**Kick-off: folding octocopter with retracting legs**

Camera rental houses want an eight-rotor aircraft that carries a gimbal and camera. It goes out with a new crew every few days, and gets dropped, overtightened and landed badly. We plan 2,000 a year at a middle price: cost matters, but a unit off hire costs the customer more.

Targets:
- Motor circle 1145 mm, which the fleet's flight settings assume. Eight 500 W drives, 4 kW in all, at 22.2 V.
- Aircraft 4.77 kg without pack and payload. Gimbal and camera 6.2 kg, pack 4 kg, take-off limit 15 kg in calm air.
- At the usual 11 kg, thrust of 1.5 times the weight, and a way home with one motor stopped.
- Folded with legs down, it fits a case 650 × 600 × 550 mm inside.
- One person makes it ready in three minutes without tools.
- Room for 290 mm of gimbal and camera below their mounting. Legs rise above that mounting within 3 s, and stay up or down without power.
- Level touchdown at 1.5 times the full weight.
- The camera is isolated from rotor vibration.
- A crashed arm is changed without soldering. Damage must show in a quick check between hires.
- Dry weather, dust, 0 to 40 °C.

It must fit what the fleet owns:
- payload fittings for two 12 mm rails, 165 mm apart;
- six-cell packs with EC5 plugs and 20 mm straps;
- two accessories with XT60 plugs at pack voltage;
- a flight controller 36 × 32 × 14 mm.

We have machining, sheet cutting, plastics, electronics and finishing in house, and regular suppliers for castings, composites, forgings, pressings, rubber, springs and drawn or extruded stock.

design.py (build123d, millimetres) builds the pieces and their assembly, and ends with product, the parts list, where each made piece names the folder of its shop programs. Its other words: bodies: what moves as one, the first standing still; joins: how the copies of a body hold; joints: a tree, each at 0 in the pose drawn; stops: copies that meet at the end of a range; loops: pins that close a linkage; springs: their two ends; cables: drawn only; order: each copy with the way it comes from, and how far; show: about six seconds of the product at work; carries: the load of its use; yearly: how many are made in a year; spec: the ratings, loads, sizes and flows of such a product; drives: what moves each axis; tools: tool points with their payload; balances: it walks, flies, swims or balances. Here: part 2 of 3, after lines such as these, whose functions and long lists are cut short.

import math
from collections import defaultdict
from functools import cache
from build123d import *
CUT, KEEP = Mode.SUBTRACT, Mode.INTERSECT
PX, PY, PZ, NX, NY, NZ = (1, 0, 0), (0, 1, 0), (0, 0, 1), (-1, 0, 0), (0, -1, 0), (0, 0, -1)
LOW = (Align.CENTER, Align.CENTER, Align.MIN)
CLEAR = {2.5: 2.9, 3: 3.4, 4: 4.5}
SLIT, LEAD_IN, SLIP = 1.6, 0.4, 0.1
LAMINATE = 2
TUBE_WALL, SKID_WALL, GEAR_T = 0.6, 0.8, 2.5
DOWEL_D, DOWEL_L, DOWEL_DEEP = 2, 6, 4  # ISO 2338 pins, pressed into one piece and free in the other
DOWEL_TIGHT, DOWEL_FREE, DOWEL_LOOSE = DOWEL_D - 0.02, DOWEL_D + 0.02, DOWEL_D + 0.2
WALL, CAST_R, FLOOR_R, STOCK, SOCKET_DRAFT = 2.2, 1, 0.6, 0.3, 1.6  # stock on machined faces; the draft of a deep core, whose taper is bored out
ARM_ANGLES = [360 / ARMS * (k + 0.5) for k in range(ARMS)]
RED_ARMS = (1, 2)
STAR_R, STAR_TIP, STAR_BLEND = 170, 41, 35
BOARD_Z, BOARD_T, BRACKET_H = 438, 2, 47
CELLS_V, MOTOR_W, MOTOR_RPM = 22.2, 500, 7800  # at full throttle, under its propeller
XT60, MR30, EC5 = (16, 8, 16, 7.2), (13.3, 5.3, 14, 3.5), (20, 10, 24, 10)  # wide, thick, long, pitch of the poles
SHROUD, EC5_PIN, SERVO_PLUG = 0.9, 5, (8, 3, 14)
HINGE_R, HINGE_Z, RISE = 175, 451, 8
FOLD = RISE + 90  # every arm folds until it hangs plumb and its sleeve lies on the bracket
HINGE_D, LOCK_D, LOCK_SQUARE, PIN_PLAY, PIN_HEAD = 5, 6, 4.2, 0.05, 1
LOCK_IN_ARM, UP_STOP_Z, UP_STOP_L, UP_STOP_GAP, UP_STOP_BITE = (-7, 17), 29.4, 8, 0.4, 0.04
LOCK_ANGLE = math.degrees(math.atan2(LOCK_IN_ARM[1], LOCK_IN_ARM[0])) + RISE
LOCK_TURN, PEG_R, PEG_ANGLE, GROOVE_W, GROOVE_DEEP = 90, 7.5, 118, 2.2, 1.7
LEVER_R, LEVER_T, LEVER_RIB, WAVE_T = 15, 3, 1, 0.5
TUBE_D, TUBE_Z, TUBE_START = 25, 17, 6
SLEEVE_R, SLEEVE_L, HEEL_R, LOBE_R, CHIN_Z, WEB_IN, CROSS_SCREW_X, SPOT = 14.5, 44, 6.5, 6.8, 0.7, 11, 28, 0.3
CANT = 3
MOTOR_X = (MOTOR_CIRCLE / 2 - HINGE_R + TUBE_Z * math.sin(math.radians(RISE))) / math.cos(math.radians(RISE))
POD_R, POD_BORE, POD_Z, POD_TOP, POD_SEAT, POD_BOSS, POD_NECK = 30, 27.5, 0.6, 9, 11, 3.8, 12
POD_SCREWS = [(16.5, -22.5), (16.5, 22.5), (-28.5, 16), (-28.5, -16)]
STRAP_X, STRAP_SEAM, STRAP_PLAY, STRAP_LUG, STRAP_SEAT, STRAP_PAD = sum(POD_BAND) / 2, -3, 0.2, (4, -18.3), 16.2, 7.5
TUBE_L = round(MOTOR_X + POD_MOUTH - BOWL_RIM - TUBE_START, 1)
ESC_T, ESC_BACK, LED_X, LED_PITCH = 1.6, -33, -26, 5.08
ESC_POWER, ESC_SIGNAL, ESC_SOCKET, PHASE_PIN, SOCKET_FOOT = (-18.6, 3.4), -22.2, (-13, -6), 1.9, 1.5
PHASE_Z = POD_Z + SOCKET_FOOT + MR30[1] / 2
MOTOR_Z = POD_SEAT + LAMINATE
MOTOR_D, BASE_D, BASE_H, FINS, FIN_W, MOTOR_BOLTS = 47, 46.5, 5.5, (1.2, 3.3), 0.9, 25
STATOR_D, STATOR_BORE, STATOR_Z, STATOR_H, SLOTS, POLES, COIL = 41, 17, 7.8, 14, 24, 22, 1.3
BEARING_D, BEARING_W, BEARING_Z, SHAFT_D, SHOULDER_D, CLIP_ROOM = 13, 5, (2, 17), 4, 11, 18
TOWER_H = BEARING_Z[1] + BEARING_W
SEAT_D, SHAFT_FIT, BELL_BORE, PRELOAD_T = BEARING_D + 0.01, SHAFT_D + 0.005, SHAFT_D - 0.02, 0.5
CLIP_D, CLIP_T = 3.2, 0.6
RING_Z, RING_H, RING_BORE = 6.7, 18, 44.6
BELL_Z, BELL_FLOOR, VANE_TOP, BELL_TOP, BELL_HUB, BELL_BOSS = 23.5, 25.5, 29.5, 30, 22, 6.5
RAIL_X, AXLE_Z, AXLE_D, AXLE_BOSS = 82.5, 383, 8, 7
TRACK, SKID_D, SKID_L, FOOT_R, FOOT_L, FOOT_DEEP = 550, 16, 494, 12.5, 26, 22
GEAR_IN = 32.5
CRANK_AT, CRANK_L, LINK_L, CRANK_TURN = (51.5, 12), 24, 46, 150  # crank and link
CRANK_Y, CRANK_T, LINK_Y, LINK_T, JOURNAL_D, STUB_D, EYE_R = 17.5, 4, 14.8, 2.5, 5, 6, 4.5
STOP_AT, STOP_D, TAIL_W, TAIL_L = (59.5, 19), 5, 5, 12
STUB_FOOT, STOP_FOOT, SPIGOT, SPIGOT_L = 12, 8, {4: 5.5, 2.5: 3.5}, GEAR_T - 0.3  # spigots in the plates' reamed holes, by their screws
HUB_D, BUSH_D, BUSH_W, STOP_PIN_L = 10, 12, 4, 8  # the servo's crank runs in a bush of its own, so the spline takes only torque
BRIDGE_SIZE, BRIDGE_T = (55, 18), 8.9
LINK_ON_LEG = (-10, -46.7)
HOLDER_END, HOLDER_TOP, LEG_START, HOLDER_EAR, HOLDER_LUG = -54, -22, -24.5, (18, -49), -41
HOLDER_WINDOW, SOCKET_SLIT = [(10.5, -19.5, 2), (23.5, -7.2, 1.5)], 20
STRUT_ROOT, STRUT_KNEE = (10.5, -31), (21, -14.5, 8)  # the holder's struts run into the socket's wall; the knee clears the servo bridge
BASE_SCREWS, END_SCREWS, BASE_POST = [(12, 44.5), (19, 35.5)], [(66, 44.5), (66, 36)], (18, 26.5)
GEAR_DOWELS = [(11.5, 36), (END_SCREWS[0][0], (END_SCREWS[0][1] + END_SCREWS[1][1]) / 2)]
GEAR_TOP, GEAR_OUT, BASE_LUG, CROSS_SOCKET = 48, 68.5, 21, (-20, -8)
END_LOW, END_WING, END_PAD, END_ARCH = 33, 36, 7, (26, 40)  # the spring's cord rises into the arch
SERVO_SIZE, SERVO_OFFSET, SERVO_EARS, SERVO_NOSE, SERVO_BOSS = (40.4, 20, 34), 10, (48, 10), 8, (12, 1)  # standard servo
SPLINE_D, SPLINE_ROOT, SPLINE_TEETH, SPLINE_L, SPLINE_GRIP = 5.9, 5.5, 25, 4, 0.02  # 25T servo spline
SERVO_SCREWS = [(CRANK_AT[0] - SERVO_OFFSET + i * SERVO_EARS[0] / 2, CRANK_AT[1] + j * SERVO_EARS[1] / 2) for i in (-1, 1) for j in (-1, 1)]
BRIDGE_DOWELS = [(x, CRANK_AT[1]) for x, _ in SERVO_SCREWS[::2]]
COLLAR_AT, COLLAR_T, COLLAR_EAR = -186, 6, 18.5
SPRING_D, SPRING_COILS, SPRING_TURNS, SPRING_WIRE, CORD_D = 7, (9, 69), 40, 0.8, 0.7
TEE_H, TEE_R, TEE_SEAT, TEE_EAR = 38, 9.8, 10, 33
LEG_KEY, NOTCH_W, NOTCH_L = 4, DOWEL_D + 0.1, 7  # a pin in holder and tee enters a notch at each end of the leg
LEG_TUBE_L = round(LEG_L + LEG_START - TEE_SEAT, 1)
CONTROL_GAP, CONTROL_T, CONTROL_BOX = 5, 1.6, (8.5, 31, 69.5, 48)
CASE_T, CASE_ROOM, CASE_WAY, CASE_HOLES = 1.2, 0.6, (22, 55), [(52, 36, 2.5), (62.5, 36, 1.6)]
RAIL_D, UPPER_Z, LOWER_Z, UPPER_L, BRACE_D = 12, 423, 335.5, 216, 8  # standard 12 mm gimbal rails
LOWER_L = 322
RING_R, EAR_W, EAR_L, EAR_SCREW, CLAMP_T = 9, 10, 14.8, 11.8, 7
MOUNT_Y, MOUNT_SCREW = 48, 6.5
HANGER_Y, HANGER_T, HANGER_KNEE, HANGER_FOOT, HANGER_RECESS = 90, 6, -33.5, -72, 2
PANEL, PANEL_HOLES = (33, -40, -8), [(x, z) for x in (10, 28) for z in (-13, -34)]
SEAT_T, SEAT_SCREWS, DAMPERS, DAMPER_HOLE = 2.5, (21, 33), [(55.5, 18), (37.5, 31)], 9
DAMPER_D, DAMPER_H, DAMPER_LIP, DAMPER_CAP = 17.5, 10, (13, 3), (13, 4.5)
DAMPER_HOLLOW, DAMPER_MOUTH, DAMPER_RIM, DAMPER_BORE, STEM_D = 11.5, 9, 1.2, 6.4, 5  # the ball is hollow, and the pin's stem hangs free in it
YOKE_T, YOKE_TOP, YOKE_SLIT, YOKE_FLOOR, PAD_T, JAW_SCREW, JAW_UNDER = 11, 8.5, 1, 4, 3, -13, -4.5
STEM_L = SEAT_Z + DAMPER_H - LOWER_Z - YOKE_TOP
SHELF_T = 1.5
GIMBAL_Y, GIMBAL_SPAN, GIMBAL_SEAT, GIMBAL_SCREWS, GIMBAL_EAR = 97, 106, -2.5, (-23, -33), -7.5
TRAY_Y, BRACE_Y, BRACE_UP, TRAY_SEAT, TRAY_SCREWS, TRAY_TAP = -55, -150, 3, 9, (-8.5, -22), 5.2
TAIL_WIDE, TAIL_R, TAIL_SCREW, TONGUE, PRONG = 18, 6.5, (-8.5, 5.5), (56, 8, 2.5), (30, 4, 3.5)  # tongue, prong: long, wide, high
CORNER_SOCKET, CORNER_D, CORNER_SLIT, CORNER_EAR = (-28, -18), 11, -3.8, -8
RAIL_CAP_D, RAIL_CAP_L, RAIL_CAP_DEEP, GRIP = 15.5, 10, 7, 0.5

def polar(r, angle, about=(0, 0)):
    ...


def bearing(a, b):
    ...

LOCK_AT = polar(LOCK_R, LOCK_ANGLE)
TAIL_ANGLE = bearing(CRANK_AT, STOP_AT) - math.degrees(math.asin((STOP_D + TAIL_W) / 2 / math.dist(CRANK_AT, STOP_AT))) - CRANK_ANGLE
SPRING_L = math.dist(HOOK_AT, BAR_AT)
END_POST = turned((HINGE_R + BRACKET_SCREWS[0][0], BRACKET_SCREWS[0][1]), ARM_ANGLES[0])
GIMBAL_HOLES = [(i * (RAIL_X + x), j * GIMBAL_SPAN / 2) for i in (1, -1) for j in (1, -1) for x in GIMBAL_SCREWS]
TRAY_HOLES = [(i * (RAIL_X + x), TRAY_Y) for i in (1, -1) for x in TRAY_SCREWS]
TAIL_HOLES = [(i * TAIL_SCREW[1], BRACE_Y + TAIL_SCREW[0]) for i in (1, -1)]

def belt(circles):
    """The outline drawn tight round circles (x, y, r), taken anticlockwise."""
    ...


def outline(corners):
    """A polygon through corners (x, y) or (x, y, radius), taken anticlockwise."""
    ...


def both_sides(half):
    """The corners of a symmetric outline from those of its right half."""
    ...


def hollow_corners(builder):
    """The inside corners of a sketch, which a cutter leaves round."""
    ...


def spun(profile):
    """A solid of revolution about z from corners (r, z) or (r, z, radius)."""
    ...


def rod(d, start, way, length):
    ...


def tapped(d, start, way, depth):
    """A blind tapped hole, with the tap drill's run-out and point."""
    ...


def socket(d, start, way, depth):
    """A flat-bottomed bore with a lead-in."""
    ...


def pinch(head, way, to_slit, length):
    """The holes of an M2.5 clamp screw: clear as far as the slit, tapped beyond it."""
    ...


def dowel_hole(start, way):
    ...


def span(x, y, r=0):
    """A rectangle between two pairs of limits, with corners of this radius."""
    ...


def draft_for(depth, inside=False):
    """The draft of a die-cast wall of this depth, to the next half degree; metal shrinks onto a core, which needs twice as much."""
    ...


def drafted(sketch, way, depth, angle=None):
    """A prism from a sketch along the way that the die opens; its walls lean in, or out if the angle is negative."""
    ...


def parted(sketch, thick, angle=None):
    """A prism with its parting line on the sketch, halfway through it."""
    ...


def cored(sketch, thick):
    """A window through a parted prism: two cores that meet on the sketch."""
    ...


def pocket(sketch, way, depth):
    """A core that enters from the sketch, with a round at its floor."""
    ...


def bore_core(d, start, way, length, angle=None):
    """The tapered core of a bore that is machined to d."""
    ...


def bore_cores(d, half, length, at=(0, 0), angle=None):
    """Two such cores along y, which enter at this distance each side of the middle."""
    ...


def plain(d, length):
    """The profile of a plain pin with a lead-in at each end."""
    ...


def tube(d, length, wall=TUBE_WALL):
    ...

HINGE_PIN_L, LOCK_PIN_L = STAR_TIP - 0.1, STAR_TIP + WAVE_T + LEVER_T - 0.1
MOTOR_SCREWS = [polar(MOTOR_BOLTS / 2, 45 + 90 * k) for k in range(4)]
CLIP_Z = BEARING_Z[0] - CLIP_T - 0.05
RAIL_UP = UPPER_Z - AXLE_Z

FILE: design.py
def make_gear_base():
    with BuildPart() as p:
        with BuildSketch(Plane.XZ):
            add(outline([(CROSS_SOCKET[0], RAIL_UP - 8), (23, RAIL_UP - 8, 3), (23, GEAR_TOP), (CROSS_SOCKET[0], GEAR_TOP)]))
        extrude(amount=GEAR_IN, both=True)
        with BuildSketch(Plane.XY.offset(RAIL_UP)):
            half = [(CROSS_SOCKET[0], -8.5), (-13, -8.5, 3.1), (-13, -BASE_LUG - 4), (-8, -GEAR_IN), (23, -GEAR_IN), (23, -BASE_LUG), (-6.5, -BASE_LUG, 3.1)]
            add(outline([*half, *((c[0], -c[1], *c[2:]) for c in reversed(half))]))
        extrude(amount=20, both=True, mode=KEEP)
        add([rod(9, (BASE_POST[0], j * BASE_POST[1], GEAR_TOP), (0, 0, 1), BOARD_Z - AXLE_Z - GEAR_TOP) for j in (1, -1)])
        add([rod(RAIL_D + 2 * SLIP, (0, -GEAR_IN, RAIL_UP), (0, 1, 0), 2 * GEAR_IN),
             socket(RAIL_D + SLIP, (CROSS_SOCKET[0], 0, RAIL_UP), (1, 0, 0), CROSS_SOCKET[1] - CROSS_SOCKET[0])], mode=CUT)
        for j in (1, -1):
            add([tapped(2.5, (x, j * GEAR_IN, z), (0, -j, 0), 7) for x, z in BASE_SCREWS], mode=CUT)
            add(dowel_hole((GEAR_DOWELS[0][0], j * GEAR_IN, GEAR_DOWELS[0][1]), (0, -j, 0)), mode=CUT)
            add(tapped(3, (BASE_POST[0], j * BASE_POST[1], BOARD_Z - AXLE_Z), (0, 0, -1), 7), mode=CUT)
    return p.part


def make_end_bar():
    """A web between the gear plates, with a wing round the edge of each to a pad under a hinge bracket."""
    inner, (px, py), r = 2 * END_SCREWS[0][0] - GEAR_OUT, (END_POST[0] - RAIL_X, END_POST[1]), END_PAD / 2
    half = [(GEAR_OUT, 20, 3.1), (GEAR_OUT + 7.5, 27, 3), (px + r, py), (px - r, py), (GEAR_OUT + 3.5, GEAR_IN, 2.1), (inner, GEAR_IN)]
    pads = [(px, j * py) for j in (1, -1)]
    with BuildPart() as p:
        with BuildSketch(Plane.XY.offset(END_WING)):
            add(outline([*half, *((c[0], -c[1], *c[2:]) for c in reversed(half))]))
        extrude(amount=GEAR_TOP - END_WING)
        with BuildSketch(Plane.XY.offset(END_WING)), Locations((END_SCREWS[0][0], 0)):
            Rectangle(GEAR_OUT - inner, 2 * GEAR_IN)
        extrude(amount=END_LOW - END_WING)
        add([rod(END_PAD, (x, y, END_WING), (0, 0, 1), BOARD_Z - AXLE_Z - END_WING) for x, y in pads])
        with BuildSketch(Plane.YZ.offset(GEAR_OUT)), Locations((0, END_ARCH[1] - 10)):
            RectangleRounded(END_ARCH[0], 20, 4)
        extrude(amount=inner - GEAR_OUT, mode=CUT)
        add([rod(CLEAR[2.5], (x, y, END_WING), (0, 0, 1), 20) for x, y in pads], mode=CUT)
        for j in (1, -1):
            add([tapped(2.5, (x, j * GEAR_IN, z), (0, -j, 0), 7) for x, z in END_SCREWS], mode=CUT)
            add(dowel_hole((GEAR_DOWELS[1][0], j * GEAR_IN, GEAR_DOWELS[1][1]), (0, -j, 0)), mode=CUT)
    return p.part


def socket_core(mouth, way, depth, ears):
    """The core of a leg's socket along z, with the blade for the slit between the ears, which point along x."""
    blade = Plane.YZ * belt([(-1.5 * way, mouth, 0), (1.5 * way, mouth, 0), (0, mouth + way * (SOCKET_SLIT - SLIT / 2), SLIT / 2)])
    return bore_core(TUBE_D + SLIP, (0, 0, mouth), (0, 0, way), depth, SOCKET_DRAFT) + Solid.extrude(blade, (ears * 25, 0, 0))


def socket_ears(x, z, mouth):
    """The ears round a clamp screw at x, z; they run on past the socket's mouth, where they are cut flush."""
    return parted(Plane.XZ * span((x / 2, x + math.copysign(3.5, x)), (2 * z - mouth, 2 * mouth - z), 1.5), EAR_W)


def holder_window():
    return drafted(Plane.YZ.offset(AXLE_BOSS) * outline(both_sides(HOLDER_WINDOW)), NX, 2 * AXLE_BOSS, draft_for(2 * AXLE_BOSS, True))


def leg_holder_casting():
    """The leg runs down -z; its outer side is +x."""
    wide, head, low = GEAR_IN - 0.2, AXLE_BOSS - 0.2, HOLDER_END - 1
    with BuildPart() as p:
        add(parted(Plane.XZ * belt([(0, 0, head), (-head, STRUT_ROOT[1], 0), (head, STRUT_ROOT[1], 0)]), 2 * wide))
        with BuildSketch(Plane.YZ):
            add(outline(both_sides([STRUT_ROOT, STRUT_KNEE, (wide, -5), (wide, 10)])))
        extrude(amount=10, both=True, mode=KEEP)
        # The socket, the lug for the links on its inner side, and the ears
        lug = belt([(3 - SLEEVE_R, 3 - SLEEVE_R, 3), (0, 0, SLEEVE_R), (3 - SLEEVE_R, SLEEVE_R - 3, 3), (-SLEEVE_R - 0.3, 0, 0)])
        shoulder = outline(both_sides([(20, low), (20, HOLDER_TOP), (head, HOLDER_TOP, CAST_R), (head, HOLDER_TOP + 2 * CAST_R)]))
        add(rod(2 * SLEEVE_R, (0, 0, low), PZ, -low) & parted(Plane.XZ * shoulder, 2 * wide))
        add(Solid.extrude(lug, (0, 0, low)) & parted(Plane.XZ * span((-20, 20), (low, HOLDER_LUG)), 2 * SLEEVE_R + 1))
        add(socket_ears(*HOLDER_EAR, HOLDER_END))
        split(bisect_by=Plane.XY.offset(HOLDER_END), keep=Keep.TOP)
        add([holder_window(), socket_core(HOLDER_END, 1, LEG_START - HOLDER_END, 1), *bore_cores(AXLE_D, wide, wide, angle=SOCKET_DRAFT)], mode=CUT)
    return p.part


def make_leg_holder():
    with BuildPart() as p:
        add(leg_holder_casting())
        add([socket(TUBE_D + SLIP, (0, 0, HOLDER_END), PZ, LEG_START - HOLDER_END), rod(AXLE_D, (0, -GEAR_IN, 0), PY, 2 * GEAR_IN)], mode=CUT)
        add(pinch((HOLDER_EAR[0], EAR_W / 2, HOLDER_EAR[1]), NY, EAR_W / 2, EAR_W), mode=CUT)
        add(rod(3, (LINK_ON_LEG[0], -SLEEVE_R, LINK_ON_LEG[1]), PY, 2 * SLEEVE_R), mode=CUT)
        add(dowel_hole((-SLEEVE_R, 0, LEG_START - LEG_KEY), PX), mode=CUT)
    return p.part


def spigot(screw):
    """The profile of a spigot under z = 0, which stops short of the plate's outer face."""
    r = (SPIGOT[screw] - 0.02) / 2
    return [(r - 0.2, -SPIGOT_L), (r, 0.2 - SPIGOT_L), (r, 0)]


AXLE_PROFILE = [*spigot(4), *plain(AXLE_D - PIN_PLAY, 2 * GEAR_IN), *((r, 2 * GEAR_IN - z) for r, z in reversed(spigot(4)))]
JOURNAL_R = (JOURNAL_D - PIN_PLAY) / 2
BAR_PROFILE = [(JOURNAL_R, 0), (JOURNAL_R, CRANK_Y - LINK_Y + 0.1), (3, CRANK_Y - LINK_Y + 0.1),
               (3, CRANK_Y + LINK_Y - 0.1), (JOURNAL_R, CRANK_Y + LINK_Y - 0.1), (JOURNAL_R, 2 * CRANK_Y)]
FOOT_H, STUB_L, BUSH_L = GEAR_IN - CRANK_Y - CRANK_T - 0.1, GEAR_IN - CRANK_Y - 0.1, LINK_Y + LINK_T + 0.1 - SLEEVE_R
STUB_PROFILE = [*spigot(4), (STUB_FOOT / 2, 0), (STUB_FOOT / 2, FOOT_H), ((STUB_D - PIN_PLAY) / 2, FOOT_H), *plain(STUB_D - PIN_PLAY, STUB_L)[2:]]
STOP_PROFILE = [*spigot(2.5), (STOP_FOOT / 2, 0), (STOP_FOOT / 2, FOOT_H - 0.4), (STOP_D / 2, FOOT_H - 0.4), *plain(STOP_D, STUB_L)[2:]]


def make_leg_axle():
    with BuildPart() as p:
        add(spun([(0, -SPIGOT_L), *AXLE_PROFILE, (0, 2 * GEAR_IN + SPIGOT_L)]))
        add([tapped(4, (0, 0, -SPIGOT_L), (0, 0, 1), 9), tapped(4, (0, 0, 2 * GEAR_IN + SPIGOT_L), (0, 0, -1), 9)], mode=CUT)
    return p.part


def make_crank_bar():
    with BuildPart() as p:
        add(spun([(0, 0), *BAR_PROFILE, (0, 2 * CRANK_Y)]))
        add([tapped(3, (0, 0, 0), (0, 0, 1), 7), tapped(3, (0, 0, 2 * CRANK_Y), (0, 0, -1), 7)], mode=CUT)
    return p.part


def make_crank_stub():
    with BuildPart() as p:
        add(spun([(0, -SPIGOT_L), *STUB_PROFILE, (0, STUB_L)]))
        add(tapped(4, (0, 0, -SPIGOT_L), (0, 0, 1), 9), mode=CUT)
    return p.part


def make_stop_post():
    with BuildPart() as p:
        add(spun([(0, -SPIGOT_L), *STOP_PROFILE, (0, STUB_L)]))
        add(tapped(2.5, (0, 0, -SPIGOT_L), (0, 0, 1), 9), mode=CUT)
    return p.part


def make_link_bush():
    with BuildPart() as p:
        Cylinder(JOURNAL_R, BUSH_L, align=LOW)
        Cylinder(3.1 / 2, BUSH_L, align=LOW, mode=CUT)
    return p.part


def spline_teeth(less=0.0):
    """The 25-tooth output spline of a standard servo."""
    return [polar(((SPLINE_ROOT, SPLINE_D)[k % 2] - less) / 2, 180 * k / SPLINE_TEETH) for k in range(2 * SPLINE_TEETH)]


def crank_side():
    """A crank's arm along +x, with its tail."""
    with BuildSketch() as s:
        add(belt([(0, 0, 6), (CRANK_L, 0, EYE_R)]))
        add(belt([(0, 0, TAIL_W / 2), (*polar(TAIL_L, TAIL_ANGLE), TAIL_W / 2)]))
        fillet(hollow_corners(s), 1.1)
        with Locations((CRANK_L, 0)):
            Circle(3.1 / 2, mode=CUT)
    return s.sketch


@cache
def make_servo_crank_a():
    """Its hub stands toward -y."""
    with BuildPart() as p:
        with BuildSketch(Plane.XZ):
            add(crank_side())
        extrude(amount=CRANK_T / 2, both=True)
        add(rod(HUB_D - PIN_PLAY, (0, -CRANK_T / 2, 0), (0, -1, 0), BUSH_W + 0.1))
        with BuildSketch(Plane.XZ):
            add(outline(spline_teeth(SPLINE_GRIP)))
        extrude(amount=CRANK_T + BUSH_W, both=True, mode=CUT)
    return p.part


def make_servo_crank_b():
    with BuildPart() as p:
        add(make_servo_crank_a())
        mirror(about=Plane.XZ, mode=Mode.REPLACE)
    return p.part


def make_idler_crank():
    with BuildPart() as p:
        with BuildSketch(Plane.XZ):
            add(crank_side())
            Circle(STUB_D / 2, mode=CUT)
        extrude(amount=CRANK_T / 2, both=True)
    return p.part


BRIDGE_TOP, BRIDGE_WAY = GEAR_IN - CRANK_Y - CRANK_T - 0.1, SERVO_NOSE - GEAR_T + 0.3
BUSH_SEAT, STOP_SEAT = BUSH_D - 0.02, STOP_D - 0.02


def make_servo_bridge():
    """Stands on the rear plate over the servo's nose, with the output on the z axis. It takes the servo's screws, the crank's bush
    and a stop pin, in the upper of two holes so that it serves both sides."""
    stops = [(STOP_AT[0] - CRANK_AT[0], j * (STOP_AT[1] - CRANK_AT[1])) for j in (-1, 1)]
    with BuildPart() as p:
        with BuildSketch() as plan:
            with Locations((-SERVO_OFFSET, 0)):
                RectangleRounded(*BRIDGE_SIZE, 2)
            add(boss := belt([(0, 0, BUSH_D / 2 + 2), *((x, y, STOP_D / 2 + 2) for x, y in stops)]))
            fillet(hollow_corners(plan), 3.1)
        extrude(amount=BRIDGE_T)
        extrude(boss, amount=BRIDGE_TOP)
        with Locations((-SERVO_OFFSET, 0)):
            Box(SERVO_SIZE[0] + 0.8, 2 * BRIDGE_SIZE[1], BRIDGE_WAY, align=LOW, mode=CUT)
        add([rod(BUSH_SEAT, (0, 0, 0), (0, 0, 1), BRIDGE_TOP), rod(SERVO_BOSS[0] + 1, (0, 0, 0), (0, 0, 1), BRIDGE_TOP - BUSH_W)], mode=CUT)
        add([rod(STOP_SEAT, (x, y, 0), (0, 0, 1), BRIDGE_TOP) for x, y in stops], mode=CUT)
        add([rod(3, (x - CRANK_AT[0], z - CRANK_AT[1], 0), (0, 0, 1), BRIDGE_TOP) for x, z in SERVO_SCREWS], mode=CUT)
        add([rod(DOWEL_TIGHT, (x - CRANK_AT[0], 0, 0), (0, 0, 1), BRIDGE_TOP) for x, _ in BRIDGE_DOWELS], mode=CUT)
    return p.part


def make_link():
    with BuildPart() as p:
        with BuildSketch(Plane.XZ):
            add(belt([(0, 0, EYE_R + 0.5), (LINK_L, 0, EYE_R + 0.5)]))
            with Locations((0, 0), (LINK_L, 0)):
                Circle(JOURNAL_D / 2, mode=CUT)
        extrude(amount=LINK_T / 2, both=True)
    return p.part


def spring_collar_casting():
    """Clamp ears on the inner side; on the outer side a fork for the spring's eye."""
    with BuildSketch() as plan:
        Circle(SLEEVE_R + 0.1)
        RectangleRounded(2 * COLLAR_EAR + 6.4, EAR_W, CAST_R)
        fillet(hollow_corners(plan), 1.6)
    with BuildPart() as p:
        add(parted(plan.sketch, COLLAR_T))
        add([bore_core(TUBE_D + SLIP, (0, 0, j * COLLAR_T / 2), (0, 0, -j), COLLAR_T / 2) for j in (1, -1)], mode=CUT)
        add([cored(span((-30, 0), (-SLIT / 2, SLIT / 2)), COLLAR_T), cored(belt([(x, 0, SLIT / 2) for x in (COLLAR_EAR - 2.7, 30)]), COLLAR_T)], mode=CUT)
    return p.part


def make_spring_collar():
    with BuildPart() as p:
        add(spring_collar_casting())
        add([socket(TUBE_D + SLIP, (0, 0, j * COLLAR_T / 2), (0, 0, -j), COLLAR_T / 2) for j in (1, -1)], mode=CUT)
        for i in (1, -1):
            add(pinch((i * COLLAR_EAR, EAR_W / 2, 0), NY, EAR_W / 2, EAR_W), mode=CUT)
    return p.part


def skid_tee_casting():
    """The skid runs along y through the origin, the leg up +z."""
    flank, top = SLEEVE_R + 1, TEE_H + 1
    with BuildPart() as p:
        add(parted(Plane.XZ * belt([(0, 0, TEE_R), (flank, TEE_SEAT + 2, 0), (flank, top, 0), (-flank, top, 0), (-flank, TEE_SEAT + 2, 0)]), 2 * flank))
        add(rod(2 * SLEEVE_R, (0, 0, top), NZ, top + 2 * TEE_R), mode=KEEP)
        add(socket_ears(-HOLDER_EAR[0], TEE_EAR, TEE_H))
        split(bisect_by=Plane.XY.offset(TEE_H), keep=Keep.BOTTOM)
        add([socket_core(TEE_H, -1, TEE_H - TEE_SEAT, -1), *bore_cores(SKID_D + SLIP, SLEEVE_R, SLEEVE_R, angle=2)], mode=CUT)
    return p.part


def make_skid_tee():
    with BuildPart() as p:
        add(skid_tee_casting())
        add([socket(TUBE_D + SLIP, (0, 0, TEE_H), NZ, TEE_H - TEE_SEAT), rod(SKID_D + SLIP, (0, -20, 0), PY, 40)], mode=CUT)
        add(pinch((-HOLDER_EAR[0], EAR_W / 2, TEE_EAR), NY, EAR_W / 2, EAR_W), mode=CUT)
        add(dowel_hole((0, -SLEEVE_R, TEE_SEAT + LEG_KEY), PY), mode=CUT)
    return p.part


def make_leg_tube():
    with BuildPart() as p:
        add(tube(TUBE_D, LEG_TUBE_L))
        for way, end in (((0, -1, 0), 0), ((-1, 0, 0), LEG_TUBE_L)):
            with BuildSketch(Plane((0, 0, end), x_dir=(0, 0, 1), z_dir=way)):
                SlotOverall(2 * NOTCH_L, NOTCH_W)
            extrude(amount=TUBE_D, mode=CUT)
    return p.part


def make_skid():
    return tube(SKID_D, SKID_L, SKID_WALL)


def make_cross_tube():
    return tube(RAIL_D, 2 * (RAIL_X + CROSS_SOCKET[1]))


FOOT_CREST = 16


def make_skid_cap():
    with BuildPart() as p:
        add(spun([((SKID_D - GRIP) / 2, 0), (FOOT_R - 2, 0), (FOOT_R, FOOT_CREST), (FOOT_R - 0.3, FOOT_L, 6), (0, FOOT_L), (0, FOOT_DEEP), ((SKID_D - GRIP) / 2, FOOT_DEEP)]))
    return p.part


def make_gear_controller():
    """Seen from the gear plate, with its ports along the edge toward +y, which is the lower one."""
    x0, z0, x1, z1 = CONTROL_BOX
    with BuildPart() as p:
        with BuildSketch():
            add(outline([(x0, -z1, 1), (x1, -z1, 1), (x1, -z0, 1), (x0, -z0, 1)]))
            with Locations(*((x, -z) for x, z in (BASE_SCREWS[0], END_SCREWS[0]))):
                Circle(CLEAR[2.5] / 2, mode=CUT)
        extrude(amount=CONTROL_T)
    return p.part


def case_room(more=0.0):
    """The room over the board, from its back to the gear plate, grown by the case's wall."""
    (x0, z0, x1, z1), by = CONTROL_BOX, CASE_ROOM + more
    room = drafted(Pos(0, 0, -more) * span((x0 - by, x1 + by), (-z1 - by, -z0 + by), 1 + by), PZ, CONTROL_T + CONTROL_GAP + more, -4)
    return room.fillet(FLOOR_R + more / 2, room.faces().sort_by(Axis.Z)[0].edges())


def case_way():
    return drafted(Pos(0, -CONTROL_BOX[1], CONTROL_T) * span(CASE_WAY, (-2, 4)), PZ, CONTROL_GAP, -4)


def controller_case_casting():
    """Its floor lies on the board's back and takes the converter's heat; the leads enter through the lower wall."""
    with BuildPart() as p:
        add(case_room(CASE_T))
        add([case_room(), case_way()], mode=CUT)
    return p.part


def make_controller_case():
    with BuildPart() as p:
        add(controller_case_casting())
        add([rod(d, (x, -z, 0), NZ, CASE_T) for x, z, d in (*CASE_HOLES, (*BASE_SCREWS[0], CLEAR[2.5]), (*END_SCREWS[0], CLEAR[2.5]))], mode=CUT)
    return p.part


# ---------------------------------------------------------------- payload carrier

def ears(way):
    """Two clamp ears that stand up (1) or down (-1) from a rail's ring, with their screw along x."""
    return span((-EAR_W / 2, EAR_W / 2), (0, way * EAR_L), CAST_R)


def rail_core(thick, angle, beside=0.0, reach=30, d=RAIL_D):
    """What the die leaves free in a clamp: the bore less its stock, and the slit, which leaves it at this angle."""
    slit = Plane.XZ.location * Rot(0, 0, angle) * span((0, reach), (beside - SLIT / 2, beside + SLIT / 2))
    return [cored(slit, thick), *bore_cores(d + SLIP, thick / 2, thick / 2)]


def rail_bore(thick, d=RAIL_D):
    return [socket(d + SLIP, (0, j * thick / 2, 0), (0, -j, 0), thick / 2) for j in (1, -1)]


def ear_holes(way):
    return pinch((EAR_W / 2, 0, way * EAR_SCREW), NX, EAR_W / 2, EAR_W)


MOUNT_TOP = BOARD_Z - UPPER_Z


def rail_mount_casting():
    top = MOUNT_TOP + 2 * STOCK
    with BuildSketch(Plane.XZ) as side:
        add(belt([(0, 0, RING_R), (RING_R + 0.5, top, 0), (-RING_R - 0.5, top, 0)]))
        add(ears(-1))
        fillet(hollow_corners(side), CAST_R)
    with BuildPart() as p:
        add(parted(side.sketch, CLAMP_T))
        add([*rail_core(CLAMP_T, -90), cored(Plane.XZ * belt([(i * 1.4, MOUNT_TOP - 4.4, 1.7) for i in (-1, 1)]), CLAMP_T)], mode=CUT)
    return p.part


def make_rail_mount():
    with BuildPart() as p:
        add(rail_mount_casting())
        split(bisect_by=Plane.XY.offset(MOUNT_TOP), keep=Keep.BOTTOM)
        add([*rail_bore(CLAMP_T), *ear_holes(-1), *(tapped(2.5, (k * MOUNT_SCREW, 0, MOUNT_TOP), NZ, 5) for k in (1, -1))], mode=CUT)
    return p.part


def hanger_casting():
    knee, ankle, half, sole = (0, HANGER_KNEE), (SEAT_SCREWS[0] + 1, HANGER_FOOT + 5), 5, HANGER_FOOT - 2 * STOCK
    with BuildSketch(Plane.XZ) as side:
        Circle(RING_R)
        add(ears(1))
        add([belt([(0, 0, half), (*knee, half)]), belt([(*knee, half), (*ankle, half - 0.5)])])
        with Locations(knee):
            Circle(8)
        add(outline([(SEAT_SCREWS[0] - 4, sole), (SEAT_SCREWS[1] + 4, sole), (SEAT_SCREWS[1] + 4, HANGER_FOOT + 7, 2), (SEAT_SCREWS[0] - 4, HANGER_FOOT + 7)]))
        fillet(hollow_corners(side), 0.8)
    # The pierced panel for a receiver or a video sender
    with BuildSketch(Plane.XZ) as panel:
        add(outline([(0, PANEL[1]), (PANEL[0], PANEL[1], 4), (PANEL[0], PANEL[2], 4), (RING_R - 0.5, PANEL[2], 1), (RING_R - 0.5, 0), (0, 0)]))
        with Locations(*PANEL_HOLES):
            Circle(1.3, mode=CUT)
        with Locations((19, (PANEL[1] + PANEL[2]) / 2)):
            RectangleRounded(12, 5, 1.6, mode=CUT)
    grooves = [belt([(0, -12, 2.4), (0, HANGER_KNEE + 10, 2.4)]), belt([(*polar(r, bearing(knee, ankle), knee), 2.4) for r in (11, 33)])]
    with BuildPart() as p:
        add([parted(side.sketch, HANGER_T), parted(panel.sketch, HANGER_T - 2 * HANGER_RECESS, 8)])
        add([*rail_core(HANGER_T, 90), cored(Plane.XZ.location * Pos(knee) * Face(Wire.make_circle(3.9)), HANGER_T)], mode=CUT)
        add([pocket(Plane.XZ.offset(j * HANGER_T / 2) * groove, (0, j, 0), HANGER_RECESS) for groove in grooves for j in (1, -1)], mode=CUT)
    return p.part


def make_hanger():
    with BuildPart() as p:
        add(hanger_casting())
        split(bisect_by=Plane.XY.offset(HANGER_FOOT), keep=Keep.TOP)
        add([*rail_bore(HANGER_T), *ear_holes(1), tapped(2.5, (SEAT_SCREWS[0], 0, HANGER_FOOT), PZ, 6.5), rod(2.5, (SEAT_SCREWS[1], 0, HANGER_FOOT), PZ, 7)], mode=CUT)
    return p.part


def make_damper_seat():
    with BuildPart() as p:
        with BuildSketch():
            add(belt([(SEAT_SCREWS[0], 0, 5), (SEAT_SCREWS[1] + 4, 0, 5), *((x, y, 9.5) for x, y in DAMPERS)]))
            with Locations(*DAMPERS):
                Circle(DAMPER_HOLE / 2, mode=CUT)
            with Locations(*((x, 0) for x in SEAT_SCREWS)):
                Circle(CLEAR[2.5] / 2, mode=CUT)
        extrude(amount=SEAT_T / 2, both=True)
    return p.part


def damper_hollow():
    mouth, top, under = DAMPER_MOUTH / 2, DAMPER_H - DAMPER_RIM, -SEAT_T - DAMPER_LIP[1]
    with BuildPart() as p:
        with BuildSketch(Plane.XZ):
            with BuildLine():
                Polyline((mouth, top), (mouth, DAMPER_H), (0, DAMPER_H), (0, under), (DAMPER_BORE / 2, under), (DAMPER_BORE / 2, DAMPER_RIM), (mouth, DAMPER_RIM + 0.6))
                ThreePointArc((mouth, DAMPER_RIM + 0.6), (DAMPER_HOLLOW / 2, DAMPER_H / 2), (mouth, top))
            make_face()
        revolve(axis=Axis.Z)
    return p.part


def make_damper():
    """Its ball stands on z = 0; neck and lip button into the seat."""
    lip, under = DAMPER_LIP[0] / 2, -SEAT_T - DAMPER_LIP[1]
    with BuildPart() as p:
        with BuildSketch(Plane.XZ):
            with BuildLine():
                Polyline((lip - 0.5, DAMPER_H), (0, DAMPER_H), (0, under), (lip - 2, under), (lip, -SEAT_T - 1),
                         (lip, -SEAT_T), (DAMPER_HOLE / 2, -SEAT_T), (DAMPER_HOLE / 2, 0), (lip - 0.5, 0))
                ThreePointArc((lip - 0.5, 0), (DAMPER_D / 2, DAMPER_H / 2), (lip - 0.5, DAMPER_H))
            make_face()
        revolve(axis=Axis.Z)
        add(damper_hollow(), mode=CUT)
    return p.part


PIN_TOP = STEM_L + DAMPER_CAP[1]
DAMPER_PIN_PROFILE = [*plain(STEM_D, STEM_L)[:2], (STEM_D / 2, STEM_L - DAMPER_RIM), (DAMPER_MOUTH / 2 - 0.3, STEM_L - DAMPER_RIM), (DAMPER_MOUTH / 2, STEM_L - DAMPER_RIM + 0.3),
                      (DAMPER_MOUTH / 2, STEM_L), (DAMPER_CAP[0] / 2, STEM_L), (DAMPER_CAP[0] / 2, PIN_TOP - 0.5),
                      (DAMPER_CAP[0] / 2 - 0.5, PIN_TOP), (3, PIN_TOP), (3, PIN_TOP + 1.3), (1.8, PIN_TOP + 2.5)]


def make_damper_pin():
    with BuildPart() as p:
        add(spun([(0, 0), *DAMPER_PIN_PROFILE, (0, PIN_TOP + 2.5)]))
        add(tapped(3, (0, 0, 0), (0, 0, 1), 7), mode=CUT)
    return p.part

def jaws(top, reach, ring=RING_R):
    """A ring with a flat upper jaw and a short lower one on its inner side; the slit is cored between them."""
    with BuildSketch() as s:
        Circle(ring)
        add(outline([(JAW_SCREW - 4, JAW_UNDER, CAST_R), (0, JAW_UNDER), (0, top), (reach, top, CAST_R), (reach, 0), (JAW_SCREW - 4, 0)]))
    return s.sketch


def jaw_holes(under, slit, top):
    return pinch((JAW_SCREW, 0, under), PZ, slit - under, top - under)


def yoke_core():
    return rail_core(YOKE_T, 180, -YOKE_SLIT)


def yoke_pocket():
    return pocket(Pos(0, 0, YOKE_TOP) * span((RING_R - 0.5, 58), (WALL - YOKE_T / 2, YOKE_T / 2 - WALL), 1.5), NZ, YOKE_TOP - YOKE_FLOOR)


@cache
def damper_yoke_casting():
    """Yoke A; the die parts at its top."""
    top, reach, end = Plane.XY.offset(YOKE_TOP), JAW_SCREW - 4, 61
    with BuildSketch(top) as pad:
        add(belt([(32, 0, YOKE_T / 2 - 0.5), (end - 2, 0, YOKE_T / 2), *((x, y, 9.5) for x, y in DAMPERS)]))
        add(belt([(35, 11, 3), (44, 11, 3), (36.5, 20, 3)]), mode=CUT)
    with BuildPart() as p:
        with BuildSketch(Plane.XZ) as side:
            Circle(RING_R)
            add(outline([(reach - 1, JAW_UNDER), (0, JAW_UNDER), (6.5, -1), (30, 2), (end + 1, 2), (end + 1, YOKE_TOP), (reach - 1, YOKE_TOP)]))
            fillet([v for v in hollow_corners(side) if v.Y < 0], 2)
        extrude(amount=YOKE_T, both=True)
        add(drafted(top * span((reach, end), (-YOKE_T / 2, YOKE_T / 2), 1.5), NZ, YOKE_TOP + RING_R + 1), mode=KEEP)
        add(drafted(pad.sketch, NZ, PAD_T, draft_for(PAD_T, True)))
        add([*yoke_core(), yoke_pocket()], mode=CUT)
    return p.part


@cache
def make_damper_yoke_a():
    with BuildPart() as p:
        add(damper_yoke_casting())
        add([rod(RAIL_D + SLIP, (0, -YOKE_T, 0), PY, 2 * YOKE_T), *jaw_holes(JAW_UNDER, YOKE_SLIT, YOKE_TOP)], mode=CUT)
        add([rod(CLEAR[3], (x, y, YOKE_TOP), NZ, PAD_T) for x, y in DAMPERS], mode=CUT)
    return p.part


def make_damper_yoke_b():
    with BuildPart() as p:
        add(make_damper_yoke_a())
        mirror(about=Plane.XZ, mode=Mode.REPLACE)
    return p.part


GIMBAL_END, GIMBAL_JAW = GIMBAL_SCREWS[1] - 4, JAW_SCREW - 3.5


def gimbal_clamp_casting():
    under = GIMBAL_SEAT - 2 * STOCK
    with BuildSketch(Plane.XZ) as side:
        Circle(RING_R)
        add(outline([(GIMBAL_JAW, GIMBAL_EAR, CAST_R), (0, GIMBAL_EAR), (0, 7), (GIMBAL_END, 2, CAST_R), (GIMBAL_END, under), (GIMBAL_JAW, under)]))
    with BuildPart() as p:
        add(parted(side.sketch, CLAMP_T))
        add(rail_core(CLAMP_T, 180, SLIT / 2 - GIMBAL_SEAT, 2 - GIMBAL_JAW), mode=CUT)
    return p.part


def make_gimbal_clamp():
    with BuildPart() as p:
        add(gimbal_clamp_casting())
        with BuildSketch(Plane.XZ):  # the plate's seat
            add(span((GIMBAL_END - 1, GIMBAL_JAW - 1), (GIMBAL_SEAT - 2, GIMBAL_SEAT)))
        extrude(amount=CLAMP_T, both=True, mode=CUT)
        add([*rail_bore(CLAMP_T), *jaw_holes(GIMBAL_EAR, GIMBAL_SEAT, 8), *(rod(2.5, (x, 0, GIMBAL_SEAT), PZ, 10) for x in GIMBAL_SCREWS)], mode=CUT)
    return p.part


def tray_clamp_casting():
    with BuildPart() as p:
        add(parted(Plane.XZ * jaws(TRAY_SEAT + 2 * STOCK, TRAY_SCREWS[1] - 4), CLAMP_T))
        add(rail_core(CLAMP_T, 180), mode=CUT)
    return p.part


def make_tray_clamp():
    with BuildPart() as p:
        add(tray_clamp_casting())
        split(bisect_by=Plane.XY.offset(TRAY_SEAT), keep=Keep.BOTTOM)
        add([*rail_bore(CLAMP_T), *jaw_holes(JAW_UNDER, 0, TRAY_SEAT)], mode=CUT)
        add([tapped(2.5, (TRAY_SCREWS[0], 0, TRAY_SEAT), NZ, TRAY_TAP), rod(2.5, (TRAY_SCREWS[1], 0, 0), PZ, TRAY_SEAT)], mode=CUT)
    return p.part


TAIL_TOP = TRAY_SEAT - BRACE_UP


def tail_fork():
    """The gap between the prongs."""
    long, wide, _ = PRONG
    return pocket(Pos(0, 0, TAIL_TOP) * span((TAIL_R + 1, long + 10), (wide - 0.3 - TAIL_WIDE / 2, TAIL_WIDE / 2 - wide + 0.3), 1.5), NZ, TAIL_TOP)


def tail_clamp_casting():
    """The brace runs along y. The forked foot lies under the tray toward +x, and the tongue stands out behind."""
    back, top, low = TAIL_SCREW[0] - 3.5, TAIL_TOP + 1, -TAIL_R
    with BuildSketch(Plane.XZ) as side:
        add(outline([(back, low, CAST_R), (TAIL_R, low, 4), (TAIL_R, TAIL_TOP - PRONG[2], CAST_R), (PRONG[0], TAIL_TOP - PRONG[2] + 1, CAST_R), (PRONG[0], top), (back, top)]))
    with BuildPart() as p:
        add([parted(side.sketch, TAIL_WIDE), parted(Plane.XZ * span((-TONGUE[0], back + 3), (low + 0.3, low + 0.3 + TONGUE[2]), CAST_R), TONGUE[1])])
        split(bisect_by=Plane.XY.offset(TAIL_TOP), keep=Keep.BOTTOM)
        add([tail_fork(), *rail_core(TAIL_WIDE, 180, d=BRACE_D)], mode=CUT)
    return p.part


def make_tail_clamp():
    """The tray's two screws draw the slit shut."""
    with BuildPart() as p:
        add(tail_clamp_casting())
        add(rail_bore(TAIL_WIDE, BRACE_D), mode=CUT)
        for j in (1, -1):
            add(pinch((TAIL_SCREW[0], j * TAIL_SCREW[1], TAIL_TOP), NZ, TAIL_TOP, TAIL_TOP + TAIL_R), mode=CUT)
    return p.part


def corner_core():
    return bore_core(BRACE_D + SLIP, (CORNER_SOCKET[0], 0, BRACE_UP), PX, CORNER_SOCKET[1] - CORNER_SOCKET[0], 2.5)


def corner_tee_casting():
    """Its ears point inward, under the socket for the brace."""
    (mouth, floor), r = CORNER_SOCKET, CORNER_D / 2
    with BuildSketch(Plane.XZ) as side:
        Circle(RING_R)
        add(outline([(GIMBAL_JAW, CORNER_EAR, CAST_R), (0, CORNER_EAR), (0, 6), (GIMBAL_JAW, 6)]))
    with BuildPart() as p:
        add([parted(side.sketch, CLAMP_T), Plane((0, 0, BRACE_UP), z_dir=PX) * spun([(0, mouth), (r, mouth), (r, floor + 1), (3, floor + 3), (0, floor + 3)])])
        add([*rail_core(CLAMP_T, 180, -CORNER_SLIT), corner_core()], mode=CUT)
    return p.part


def make_corner_tee():
    (mouth, floor), d = CORNER_SOCKET, BRACE_D + SLIP
    with BuildPart() as p:
        add(corner_tee_casting())
        add([*rail_bore(CLAMP_T), *jaw_holes(CORNER_EAR, CORNER_SLIT, 9)], mode=CUT)
        add([socket(d, (mouth, 0, BRACE_UP), PX, floor - mouth), Solid.make_cone(d / 2, 0, 0.3 * d, Plane((floor, 0, BRACE_UP), z_dir=PX))], mode=CUT)
    return p.part


def make_gimbal_plate():
    edge = GIMBAL_SPAN / 2
    quarter = [(56, 8, 10), (60, 22, 10), (56, 40, 6), (63.5, edge - 5, 2), (63.5, edge + 8, 3), (44, edge + 8, 8), (32, edge + 5, 12), (20, edge + 8, 12)]
    with BuildPart() as p:
        with BuildSketch():
            add(outline(both_sides([*((x, -y, r) for x, y, r in reversed(quarter)), *quarter])))
            Circle(15, mode=CUT)
            with GridLocations(70, 1, 2, 1):
                SlotOverall(22, 6, mode=CUT)
            with GridLocations(1, 70, 1, 2):
                RectangleRounded(11, 19, 2, mode=CUT)
            with Locations(*GIMBAL_HOLES, *((i * x, j * y) for x, y in ((20, 46), (34, 32), (23, 20), (49, 20)) for i in (1, -1) for j in (1, -1))):
                Circle(CLEAR[2.5] / 2, mode=CUT)
        extrude(amount=SHELF_T)
    return p.part


def make_battery_tray():
    with BuildPart() as p:
        with BuildSketch():
            add(outline(both_sides([(22, -200, 25), (46, -178, 25), (46, -160, 8), (53, -150, 10), (50, -112, 30), (53, -78, 10),
                                    (79.5, -70, 4), (79.5, -40, 2), (64, -28, 4), (34, -42, 40)])))
            with Locations((0, -103)), GridLocations(64, 50, 2, 2):
                SlotOverall(24, 7, rotation=90, mode=CUT)  # for 20 mm straps
            with Locations(*TRAY_HOLES, *TAIL_HOLES):
                Circle(CLEAR[2.5] / 2, mode=CUT)
        extrude(amount=SHELF_T)
    return p.part


def make_upper_rail():
    return tube(RAIL_D, UPPER_L)


def make_lower_rail():
    return tube(RAIL_D, LOWER_L)


def make_rear_brace():
    return tube(BRACE_D, 2 * (RAIL_X + CORNER_SOCKET[1]))


def make_rail_cap():
    with BuildPart() as p:
        add(spun([((RAIL_D - GRIP) / 2, 0), (RAIL_CAP_D / 2, 0), (RAIL_CAP_D / 2 - 0.2, RAIL_CAP_L, 3), (0, RAIL_CAP_L), (0, RAIL_CAP_DEEP), ((RAIL_D - GRIP) / 2, RAIL_CAP_DEEP)]))
    return p.part


# ---------------------------------------------------------------- bought parts

def make_screw(style, d, length):
    across, high, key = {("ISO7380", 2.5): (4.7, 1.4, 1.5), ("ISO7380", 3): (5.7, 1.65, 2), ("ISO4762", 2.5): (4.5, 2.5, 2),
                         ("ISO4762", 3): (5.5, 3, 2.5), ("ISO4762", 4): (7, 4, 3)}[style, d]
    crown = [(across / 2, 0.2 * high), (0.4 * across, 0.65 * high), (0.22 * across, high)] if style == "ISO7380" else [(across / 2, 0.9 * high), (0.45 * across, high)]
    with BuildPart() as p:
        add(spun([(0, -length), (d / 2, -length), (d / 2, 0), (across / 2, 0), *crown, (0, high)]))
        with BuildSketch(Plane.XY.offset(high)):
            RegularPolygon(key / 2, 6, major_radius=False)
        extrude(amount=-0.55 * high, mode=CUT)
    return p.part


def make_ring(bore, outside, high):
    """A washer, a spacer, a bush or one ring of a ball bearing."""
    with BuildPart() as p:
        Cylinder(outside / 2, high, align=LOW)
        Cylinder(bore / 2, high, align=LOW, mode=CUT)
    return p.part


def make_dowel(d=DOWEL_D, length=DOWEL_L):
    with BuildPart() as p:
        Cylinder(d / 2, length, align=LOW)
    return p.part


def make_stop_screw():
    with BuildPart() as p:
        add(rod(4, (0, 0, 0), (0, 0, -1), UP_STOP_L))
        with BuildSketch():
            RegularPolygon(1, 6, major_radius=False)
        extrude(amount=-2.5, mode=CUT)
    return p.part


def make_shaft_clip():
    with BuildPart() as p:
        with BuildSketch():
            Circle(3.5)
            Circle(CLIP_D / 2, mode=CUT)
            with Locations((3, 0)):
                Rectangle(6, 2.7, mode=CUT)
        extrude(amount=CLIP_T)
    return p.part


def make_stator():
    with BuildPart() as p:
        with BuildSketch():
            Circle(STATOR_D / 2)
            Circle(STATOR_BORE / 2, mode=CUT)
            with PolarLocations(17, SLOTS, start_angle=180 / SLOTS):
                Rectangle(9, 0.8, mode=CUT)
        extrude(amount=STATOR_H)
        with BuildSketch(Plane.XY.offset(-COIL)), PolarLocations(16.2, SLOTS):
            Rectangle(6.4, 2.4)
        extrude(amount=STATOR_H + 2 * COIL)
    return p.part


def make_magnet_ring():
    with BuildPart() as p:
        with BuildSketch(Plane.XY.offset(STATOR_Z - RING_Z)), PolarLocations(STATOR_D / 2 + 1.3, POLES):
            Rectangle(2, 4.8)
        extrude(amount=STATOR_H)
        add(make_ring(RING_BORE, MOTOR_D, RING_H))
    return p.part


def make_arm_led():
    """It stands on its holder, whose foot lies on z = 0, and shines along +x."""
    side, foot, thick, lens = 7.6, 0.6, 4.4, 2.4
    with BuildPart() as p:
        Box(side, side, foot, align=LOW)
        with BuildSketch(Plane.YZ.offset(-side / 2)), Locations((0, foot + side / 2 - 0.1)):
            RectangleRounded(side, side, 1)
        extrude(amount=thick)
        add(Plane((thick - side / 2, 0, foot + side / 2), z_dir=PX) * spun([(0, 0), (lens, 0), (lens, 4, 2.2), (0, 4)]))
    return p.part


def make_servo_case():
    """The ears' seat is z = 0; the output stands on the z axis."""
    long, wide, high = SERVO_SIZE
    with BuildPart() as p:
        with BuildSketch(Plane.XY.offset(SERVO_NOSE)), Locations((-SERVO_OFFSET, 0)):
            RectangleRounded(long, wide, 1.6)
        extrude(amount=-high)
        with BuildSketch(), Locations((-SERVO_OFFSET, 0)):
            RectangleRounded(SERVO_EARS[0] + 7, wide - 2, 1.5)
            with GridLocations(*SERVO_EARS, 2, 2):
                Circle(CLEAR[3] / 2, mode=CUT)
        extrude(amount=-2.5)
        add(rod(SERVO_BOSS[0], (0, 0, SERVO_NOSE), (0, 0, 1), SERVO_BOSS[1]))
        add(rod(SPLINE_D + 0.1, (0, 0, SERVO_NOSE - 6), (0, 0, 1), 8), mode=CUT)
        with BuildSketch(Plane.XY.offset(SERVO_NOSE - high)), Locations((-SERVO_OFFSET, 0)), GridLocations(long - 7, wide - 7, 2, 2):
            Circle(1.8)
        extrude(amount=1, mode=CUT)
    return p.part


SPLINE_FOOT = SERVO_NOSE + SERVO_BOSS[1] + 0.2


def make_servo_output():
    with BuildPart() as p:
        add(rod(SPLINE_D, (0, 0, SERVO_NOSE - 6), (0, 0, 1), SPLINE_FOOT - SERVO_NOSE + 6))
        with BuildSketch(Plane.XY.offset(SPLINE_FOOT)):
            add(outline(spline_teeth()))
        extrude(amount=SPLINE_L)
    return p.part


def make_leg_spring():
    """From its eye at the origin up +z: coils, crimp sleeve, cord, and the cord's loop on the crank bar."""
    first, last = SPRING_COILS
    coils = [((SPRING_D - k % 2 * SPRING_WIRE) / 2, first + (last - first) * k / (2 * SPRING_TURNS)) for k in range(2 * SPRING_TURNS + 1)]
    with BuildPart() as p:
        add(spun([(0, 1.5), (SPRING_WIRE / 2, 1.5), (SPRING_WIRE / 2, first - 1), *coils, (SPRING_WIRE / 2, last + 1), (SPRING_WIRE / 2, last + 9), (1.6, last + 9),
                  (1.6, last + 21), (CORD_D / 2, last + 21), (CORD_D / 2, SPRING_L - 3.2), (0, SPRING_L - 3.2)]))
        for z, bore in ((0, 2.6), (SPRING_L, 6.1)):
            with BuildSketch(Plane.XZ), Locations((0, z)):
                Circle(bore / 2 + SPRING_WIRE)
                Circle(bore / 2, mode=CUT)
            extrude(amount=SPRING_WIRE / 2 + 0.05, both=True)
    return p.part


def keyed(wide, thick, less=0.0):
    """The section of a polarised plug. XT60 and EC5 have plus at the square side, which is -x."""
    w, t = wide / 2 - less, thick / 2 - less
    return outline([(-w, -t), (w - t / 1.5, -t), (w, -t / 3), (w, t / 3), (w - t / 1.5, t), (-w, t)])


def make_shroud(wide, thick, long, _):
    with BuildPart() as p:
        extrude(keyed(wide, thick), amount=long)
        extrude(keyed(wide, thick, SHROUD + 0.04), amount=long / 2, mode=CUT)
    return p.part


def make_battery_plug():
    """The male half, for the female half on the pack; the leads enter at z = 0."""
    wide, thick, long, pitch = EC5
    with BuildPart() as p:
        extrude(keyed(wide, thick), amount=long)
        extrude(Pos(0, 0, long / 2) * keyed(wide, thick, SHROUD), amount=long / 2, mode=CUT)
        add([rod(EC5_PIN, (i * pitch / 2, 0, long / 2), (0, 0, 1), long / 2 - 2) for i in (1, -1)])
    return p.part


def make_plug(wide, thick, long, pitch, poles=2):
    """The female half of an XT60 or MR30, with its keyed nose; the leads enter at z = 0."""
    with BuildPart() as p:
        extrude(keyed(wide, thick), amount=long / 2)
        extrude(keyed(wide, thick, SHROUD), amount=long)
        with BuildSketch(Plane.XY.offset(long)), GridLocations(pitch, 1, poles, 1):
            Circle(pitch / 4)
        extrude(amount=-long / 2, mode=CUT)
    return p.part


def make_motor_socket():
    """Lies along the board on a foot, which lifts its plug over the FETs."""
    wide, thick, long, _ = MR30
    with BuildPart() as p:
        add(make_plug(*MR30, poles=3))
        with Locations((-2, -(thick + SOCKET_FOOT) / 2, 0)):
            Box(wide - 4, SOCKET_FOOT, long / 2, align=LOW)
    return p.part


def make_block(size):
    """The flight controller's case, or a pair of mated servo plugs."""
    with BuildPart() as p:
        with BuildSketch():
            RectangleRounded(*size[:2], min(size) / 5)
        extrude(amount=size[2])
    return p.part


# ---------------------------------------------------------------- where each copy stands, and in what order

PLACES, BODIES = defaultdict(list), defaultdict(list, frame=[])
JOINS, JOINTS, STOPS, LOOPS, DRIVES, SPRINGS, CABLES, ORDER = ([] for _ in range(8))
WORLD = Location()
SCREWS = {f"{name} screw M{d}x{length}": (style, d, length) for name, style, sizes in (
    ("Button", "ISO7380", [(2.5, 6), (2.5, 8), (2.5, 12), (2.5, 16), (2.5, 18), (3, 6), (3, 8), (3, 10), (3, 30), (3, 35)]),
    ("Cap", "ISO4762", [(2.5, 6), (2.5, 8), (2.5, 10), (2.5, 25), (3, 12), (3, 16), (4, 8)])) for d, length in sizes}


def at(frame, point=(0, 0, 0)):
    return [round(v, 3) for v in (frame * Pos(*point)).position]


def along(frame, way):
    return [round(v, 5) for v in (frame * Pos(*way)).position - frame.position]


def facing(point, z, x=None):
    return Plane(point, x_dir=x, z_dir=z).location


class Bench:
    """The steps that build one group. Places and ways are given in self.frame."""

    def __init__(self, name, frame=WORLD, body="frame"):
        self.name, self.frame, self.body, self.steps = name, frame, body, []

    def copy(self, piece, place=WORLD, body=None):
        PLACES[piece].append(self.frame * place)
        BODIES[body or self.body].append(name := f"{piece}-{len(PLACES[piece])}")
        return name

    def step(self, names, way, travel, **more):
        self.steps.append({"put": names, **({"from": along(self.frame, way), "travel": travel} if way and self.steps else {}), **more})

    def put(self, piece, place=WORLD, way=None, travel=20, body=None, **more):
        self.step([name := self.copy(piece, place, body)], way, travel, **more)
        return name

    def each(self, piece, places, way, travel=20, body=None):
        self.step(names := [self.copy(piece, place, body) for place in places], way, travel)
        return names

    def screw(self, piece, seats, way, body=None):
        return self.each(piece, [facing(seat, way) for seat in seats], way, SCREWS[piece][2] + 1, body)

    def take(self, group, way=None, travel=20):
        first = not self.steps
        self.steps.append({"group": group.name, "steps": group.steps})
        self.step([f"@{group.name}"], None if first else way, travel)


def hinge(name, on, moves, frame, point, axis, span=None, **more):
    JOINTS.append({"name": name, "type": "hinge", "on": on, "moves": moves, "at": at(frame, point), "axis": along(frame, axis),
                   **({"range": span} if span else {}), **more})


def via(points, frame=WORLD, body="frame"):
    """Places and directions along a cable."""
    return [[body, at(frame, point), along(frame, Vector(way).normalized())] for point, way in points]


def cable(d, shade, through):
    CABLES.append({"d": d, "finish": f"{shade} rubber", "through": through})


def colour(k):
    return "Red" if k in RED_ARMS else "Grey"


def hinge_frame(k):
    return Rot(0, 0, ARM_ANGLES[k]) * Pos(HINGE_R, 0, HINGE_Z)


def arm_frame(k):
    return hinge_frame(k) * Rot(0, -RISE, 0)


def spin(k):
    """1 anticlockwise, -1 clockwise, seen from above."""
    return 1 if k % 2 else -1


def pod_frame(k):
    return arm_frame(k) * Pos(MOTOR_X, 0, TUBE_Z) * Rot(spin(k) * CANT, 0, 0)


def motor_frame(k):
    return pod_frame(k) * Pos(0, 0, MOTOR_Z)


def gear_frame(side):
    return Rot(0, 0, 90 - 90 * side) * Pos(RAIL_X, 0, AXLE_Z)


def build_motor(k):
    n, rotor = k + 1, f"rotor {k + 1}"
    b = Bench(f"motor {n}", motor_frame(k), f"arm {n}")
    base = b.put("Motor base")
    b.put("Bearing wave washer", Pos(0, 0, BEARING_Z[1] - PRELOAD_T), PZ, 10)
    stator, ring = b.copy("Stator", Pos(0, 0, STATOR_Z)), b.copy("Magnet ring", Pos(0, 0, RING_Z), rotor)
    b.step([stator, ring], PZ, 20)
    bell = Bench(f"bell {n}", b.frame, rotor)
    cap, shaft = bell.put("Bell cap", Rot(0, 0, 90)), bell.put("Motor shaft", way=PZ, travel=32)
    # Each bearing is pressed onto the shaft by its inner ring: the upper one at the bench, the lower one through the base
    (lower, upper), inners = ([b.copy(f"Bearing {name} ring", Pos(0, 0, z), body) for z in BEARING_Z] for name, body in (("outer", b.body), ("inner", rotor)))
    bell.step([upper, inners[1]], NZ, TOWER_H)
    b.take(bell, PZ, 26)
    b.step([lower, inners[0]], NZ, 10)
    clip = b.put("Shaft clip", Pos(0, 0, CLIP_Z + 0.05), body=rotor, path=[along(b.frame, (-5, 0, 0)), along(b.frame, (0, 0, -6))])
    b.put("Motor plate", Pos(0, 0, -LAMINATE), NZ, 6)
    b.screw("Button screw M3x6", [(x, y, -LAMINATE) for x, y in MOTOR_SCREWS], NZ)
    JOINS.extend([[stator, base, "glue"], [lower, base, "glue"], [cap, ring, "glue"], [shaft, cap, "press"], [clip, shaft, "snap"], *([i, shaft, "press"] for i in inners)])
    hinge(rotor, b.body, rotor, b.frame, (0, 0, BELL_TOP), (0, 0, spin(k)))
    DRIVES.append({"joint": rotor, "by": [stator, ring], "rated": 0.35, "peak": 0.53, "speed": 6 * MOTOR_RPM})
    return b


def build_arm(k):
    n = k + 1
    b = Bench(f"arm {n} complete", arm_frame(k), f"arm {n}")
    sleeve = b.put(f"{colour(k)} root sleeve")
    boom = b.put("Arm tube", facing((TUBE_START, 0, TUBE_Z), PX, PZ if spin(k) > 0 else PY), PX, 40)
    b.screw("Button screw M3x30", [(CROSS_SCREW_X, 0, TUBE_Z + SLEEVE_R - SPOT)], PZ)
    b.frame = pod_frame(k)
    bowl = b.put("Mirror bowl", facing((TUBE_START + TUBE_L - MOTOR_X, 0, 0), PX, PZ), PX, 10)
    pod = b.put(f"{colour(k)} motor pod", way=PX, travel=40)
    strap = b.put(f"{colour(k)} pod strap", Pos(STRAP_X, 0, 0), NZ, 15)
    b.screw("Button screw M3x35", [(STRAP_X, 0, STRAP_SEAT)], PZ)
    esc = Bench(f"controller {n}", b.frame, b.body)
    board = esc.put("Speed controller", Pos(0, 0, POD_Z - ESC_T))
    led = esc.put("Arm LED", facing((LED_X, 0, POD_Z - ESC_T), NZ, PX), NZ, 8)
    phases = facing((*ESC_SOCKET, PHASE_Z), PX, PY)
    outlet = esc.put("Motor socket", phases, PZ, 8)
    b.take(esc, NZ, 22)
    b.screw("Button screw M2.5x18", [(x, y, POD_Z - ESC_T) for x, y in POD_SCREWS], NZ)
    plug = b.put("Motor plug", phases * Pos(0, 0, MR30[2] / 2), path=[along(b.frame, (MR30[2] / 2 + 1, 0, 0)), along(b.frame, (0, 0, 20))])
    b.take(build_motor(k), PZ, 10)
    b.each("Cap nut", [Pos(x, y, MOTOR_Z) for x, y in POD_SCREWS], PZ, 6)
    JOINS.extend([[boom, sleeve, "glue"], [bowl, boom, "glue"], [pod, boom, "clamp"], [strap, boom, "clamp"],
                  [led, board, "solder"], [outlet, board, "solder"], [plug, outlet, "press"]])
    return b, sleeve


def hang_arm(b, k, bracket):
    n, half = k + 1, STAR_TIP / 2
    arm, lock, (x, z) = f"arm {n}", f"lock {n}", LOCK_AT
    group, sleeve = build_arm(k)
    b.frame = hinge_frame(k)
    b.take(group, PX, 30)
    b.each("Hinge washer", [facing((0, j * SLEEVE_R, 0), (0, j, 0)) for j in (1, -1)], PX, 60)
    b.put("Hinge pin", facing((0, -half, 0), PY), NY, STAR_TIP + 2)
    b.screw("Button screw M3x6", [(0, half, 0)], PY)
    across = polar(1, LOCK_ANGLE + 90)
    pin = b.put("Lock pin", facing((x, -half, z), PY, (across[0], 0, across[1])), NY, LOCK_PIN_L + 2, lock)
    wave = b.put("Wave washer", facing((x, half, z), PY), PY, 6)
    lever = b.put(f"{colour(k)} lock lever", Pos(x, half + WAVE_T, z), PY, 6, lock)
    b.screw("Button screw M2.5x6", [(x, half + WAVE_T + LEVER_T, z)], PY, lock)
    hinge(lock, "frame", lock, b.frame, (x, 0, z), PY, [0, LOCK_TURN], holds_by=[wave, lever])
    hinge(f"fold {n}", "frame", arm, b.frame, (0, 0, 0), PY, [0, FOLD], after={lock: LOCK_TURN}, holds_by=[pin, sleeve])
    STOPS.extend({"joint": lock, "at": end, "between": [lever, f"Lever peg-{n}"]} for end in (0, LOCK_TURN))
    STOPS.append({"joint": f"fold {n}", "at": 0, "between": [sleeve, f"Stop screw-{n}"]})
    STOPS.append({"joint": f"fold {n}", "at": FOLD, "between": [sleeve, bracket]})
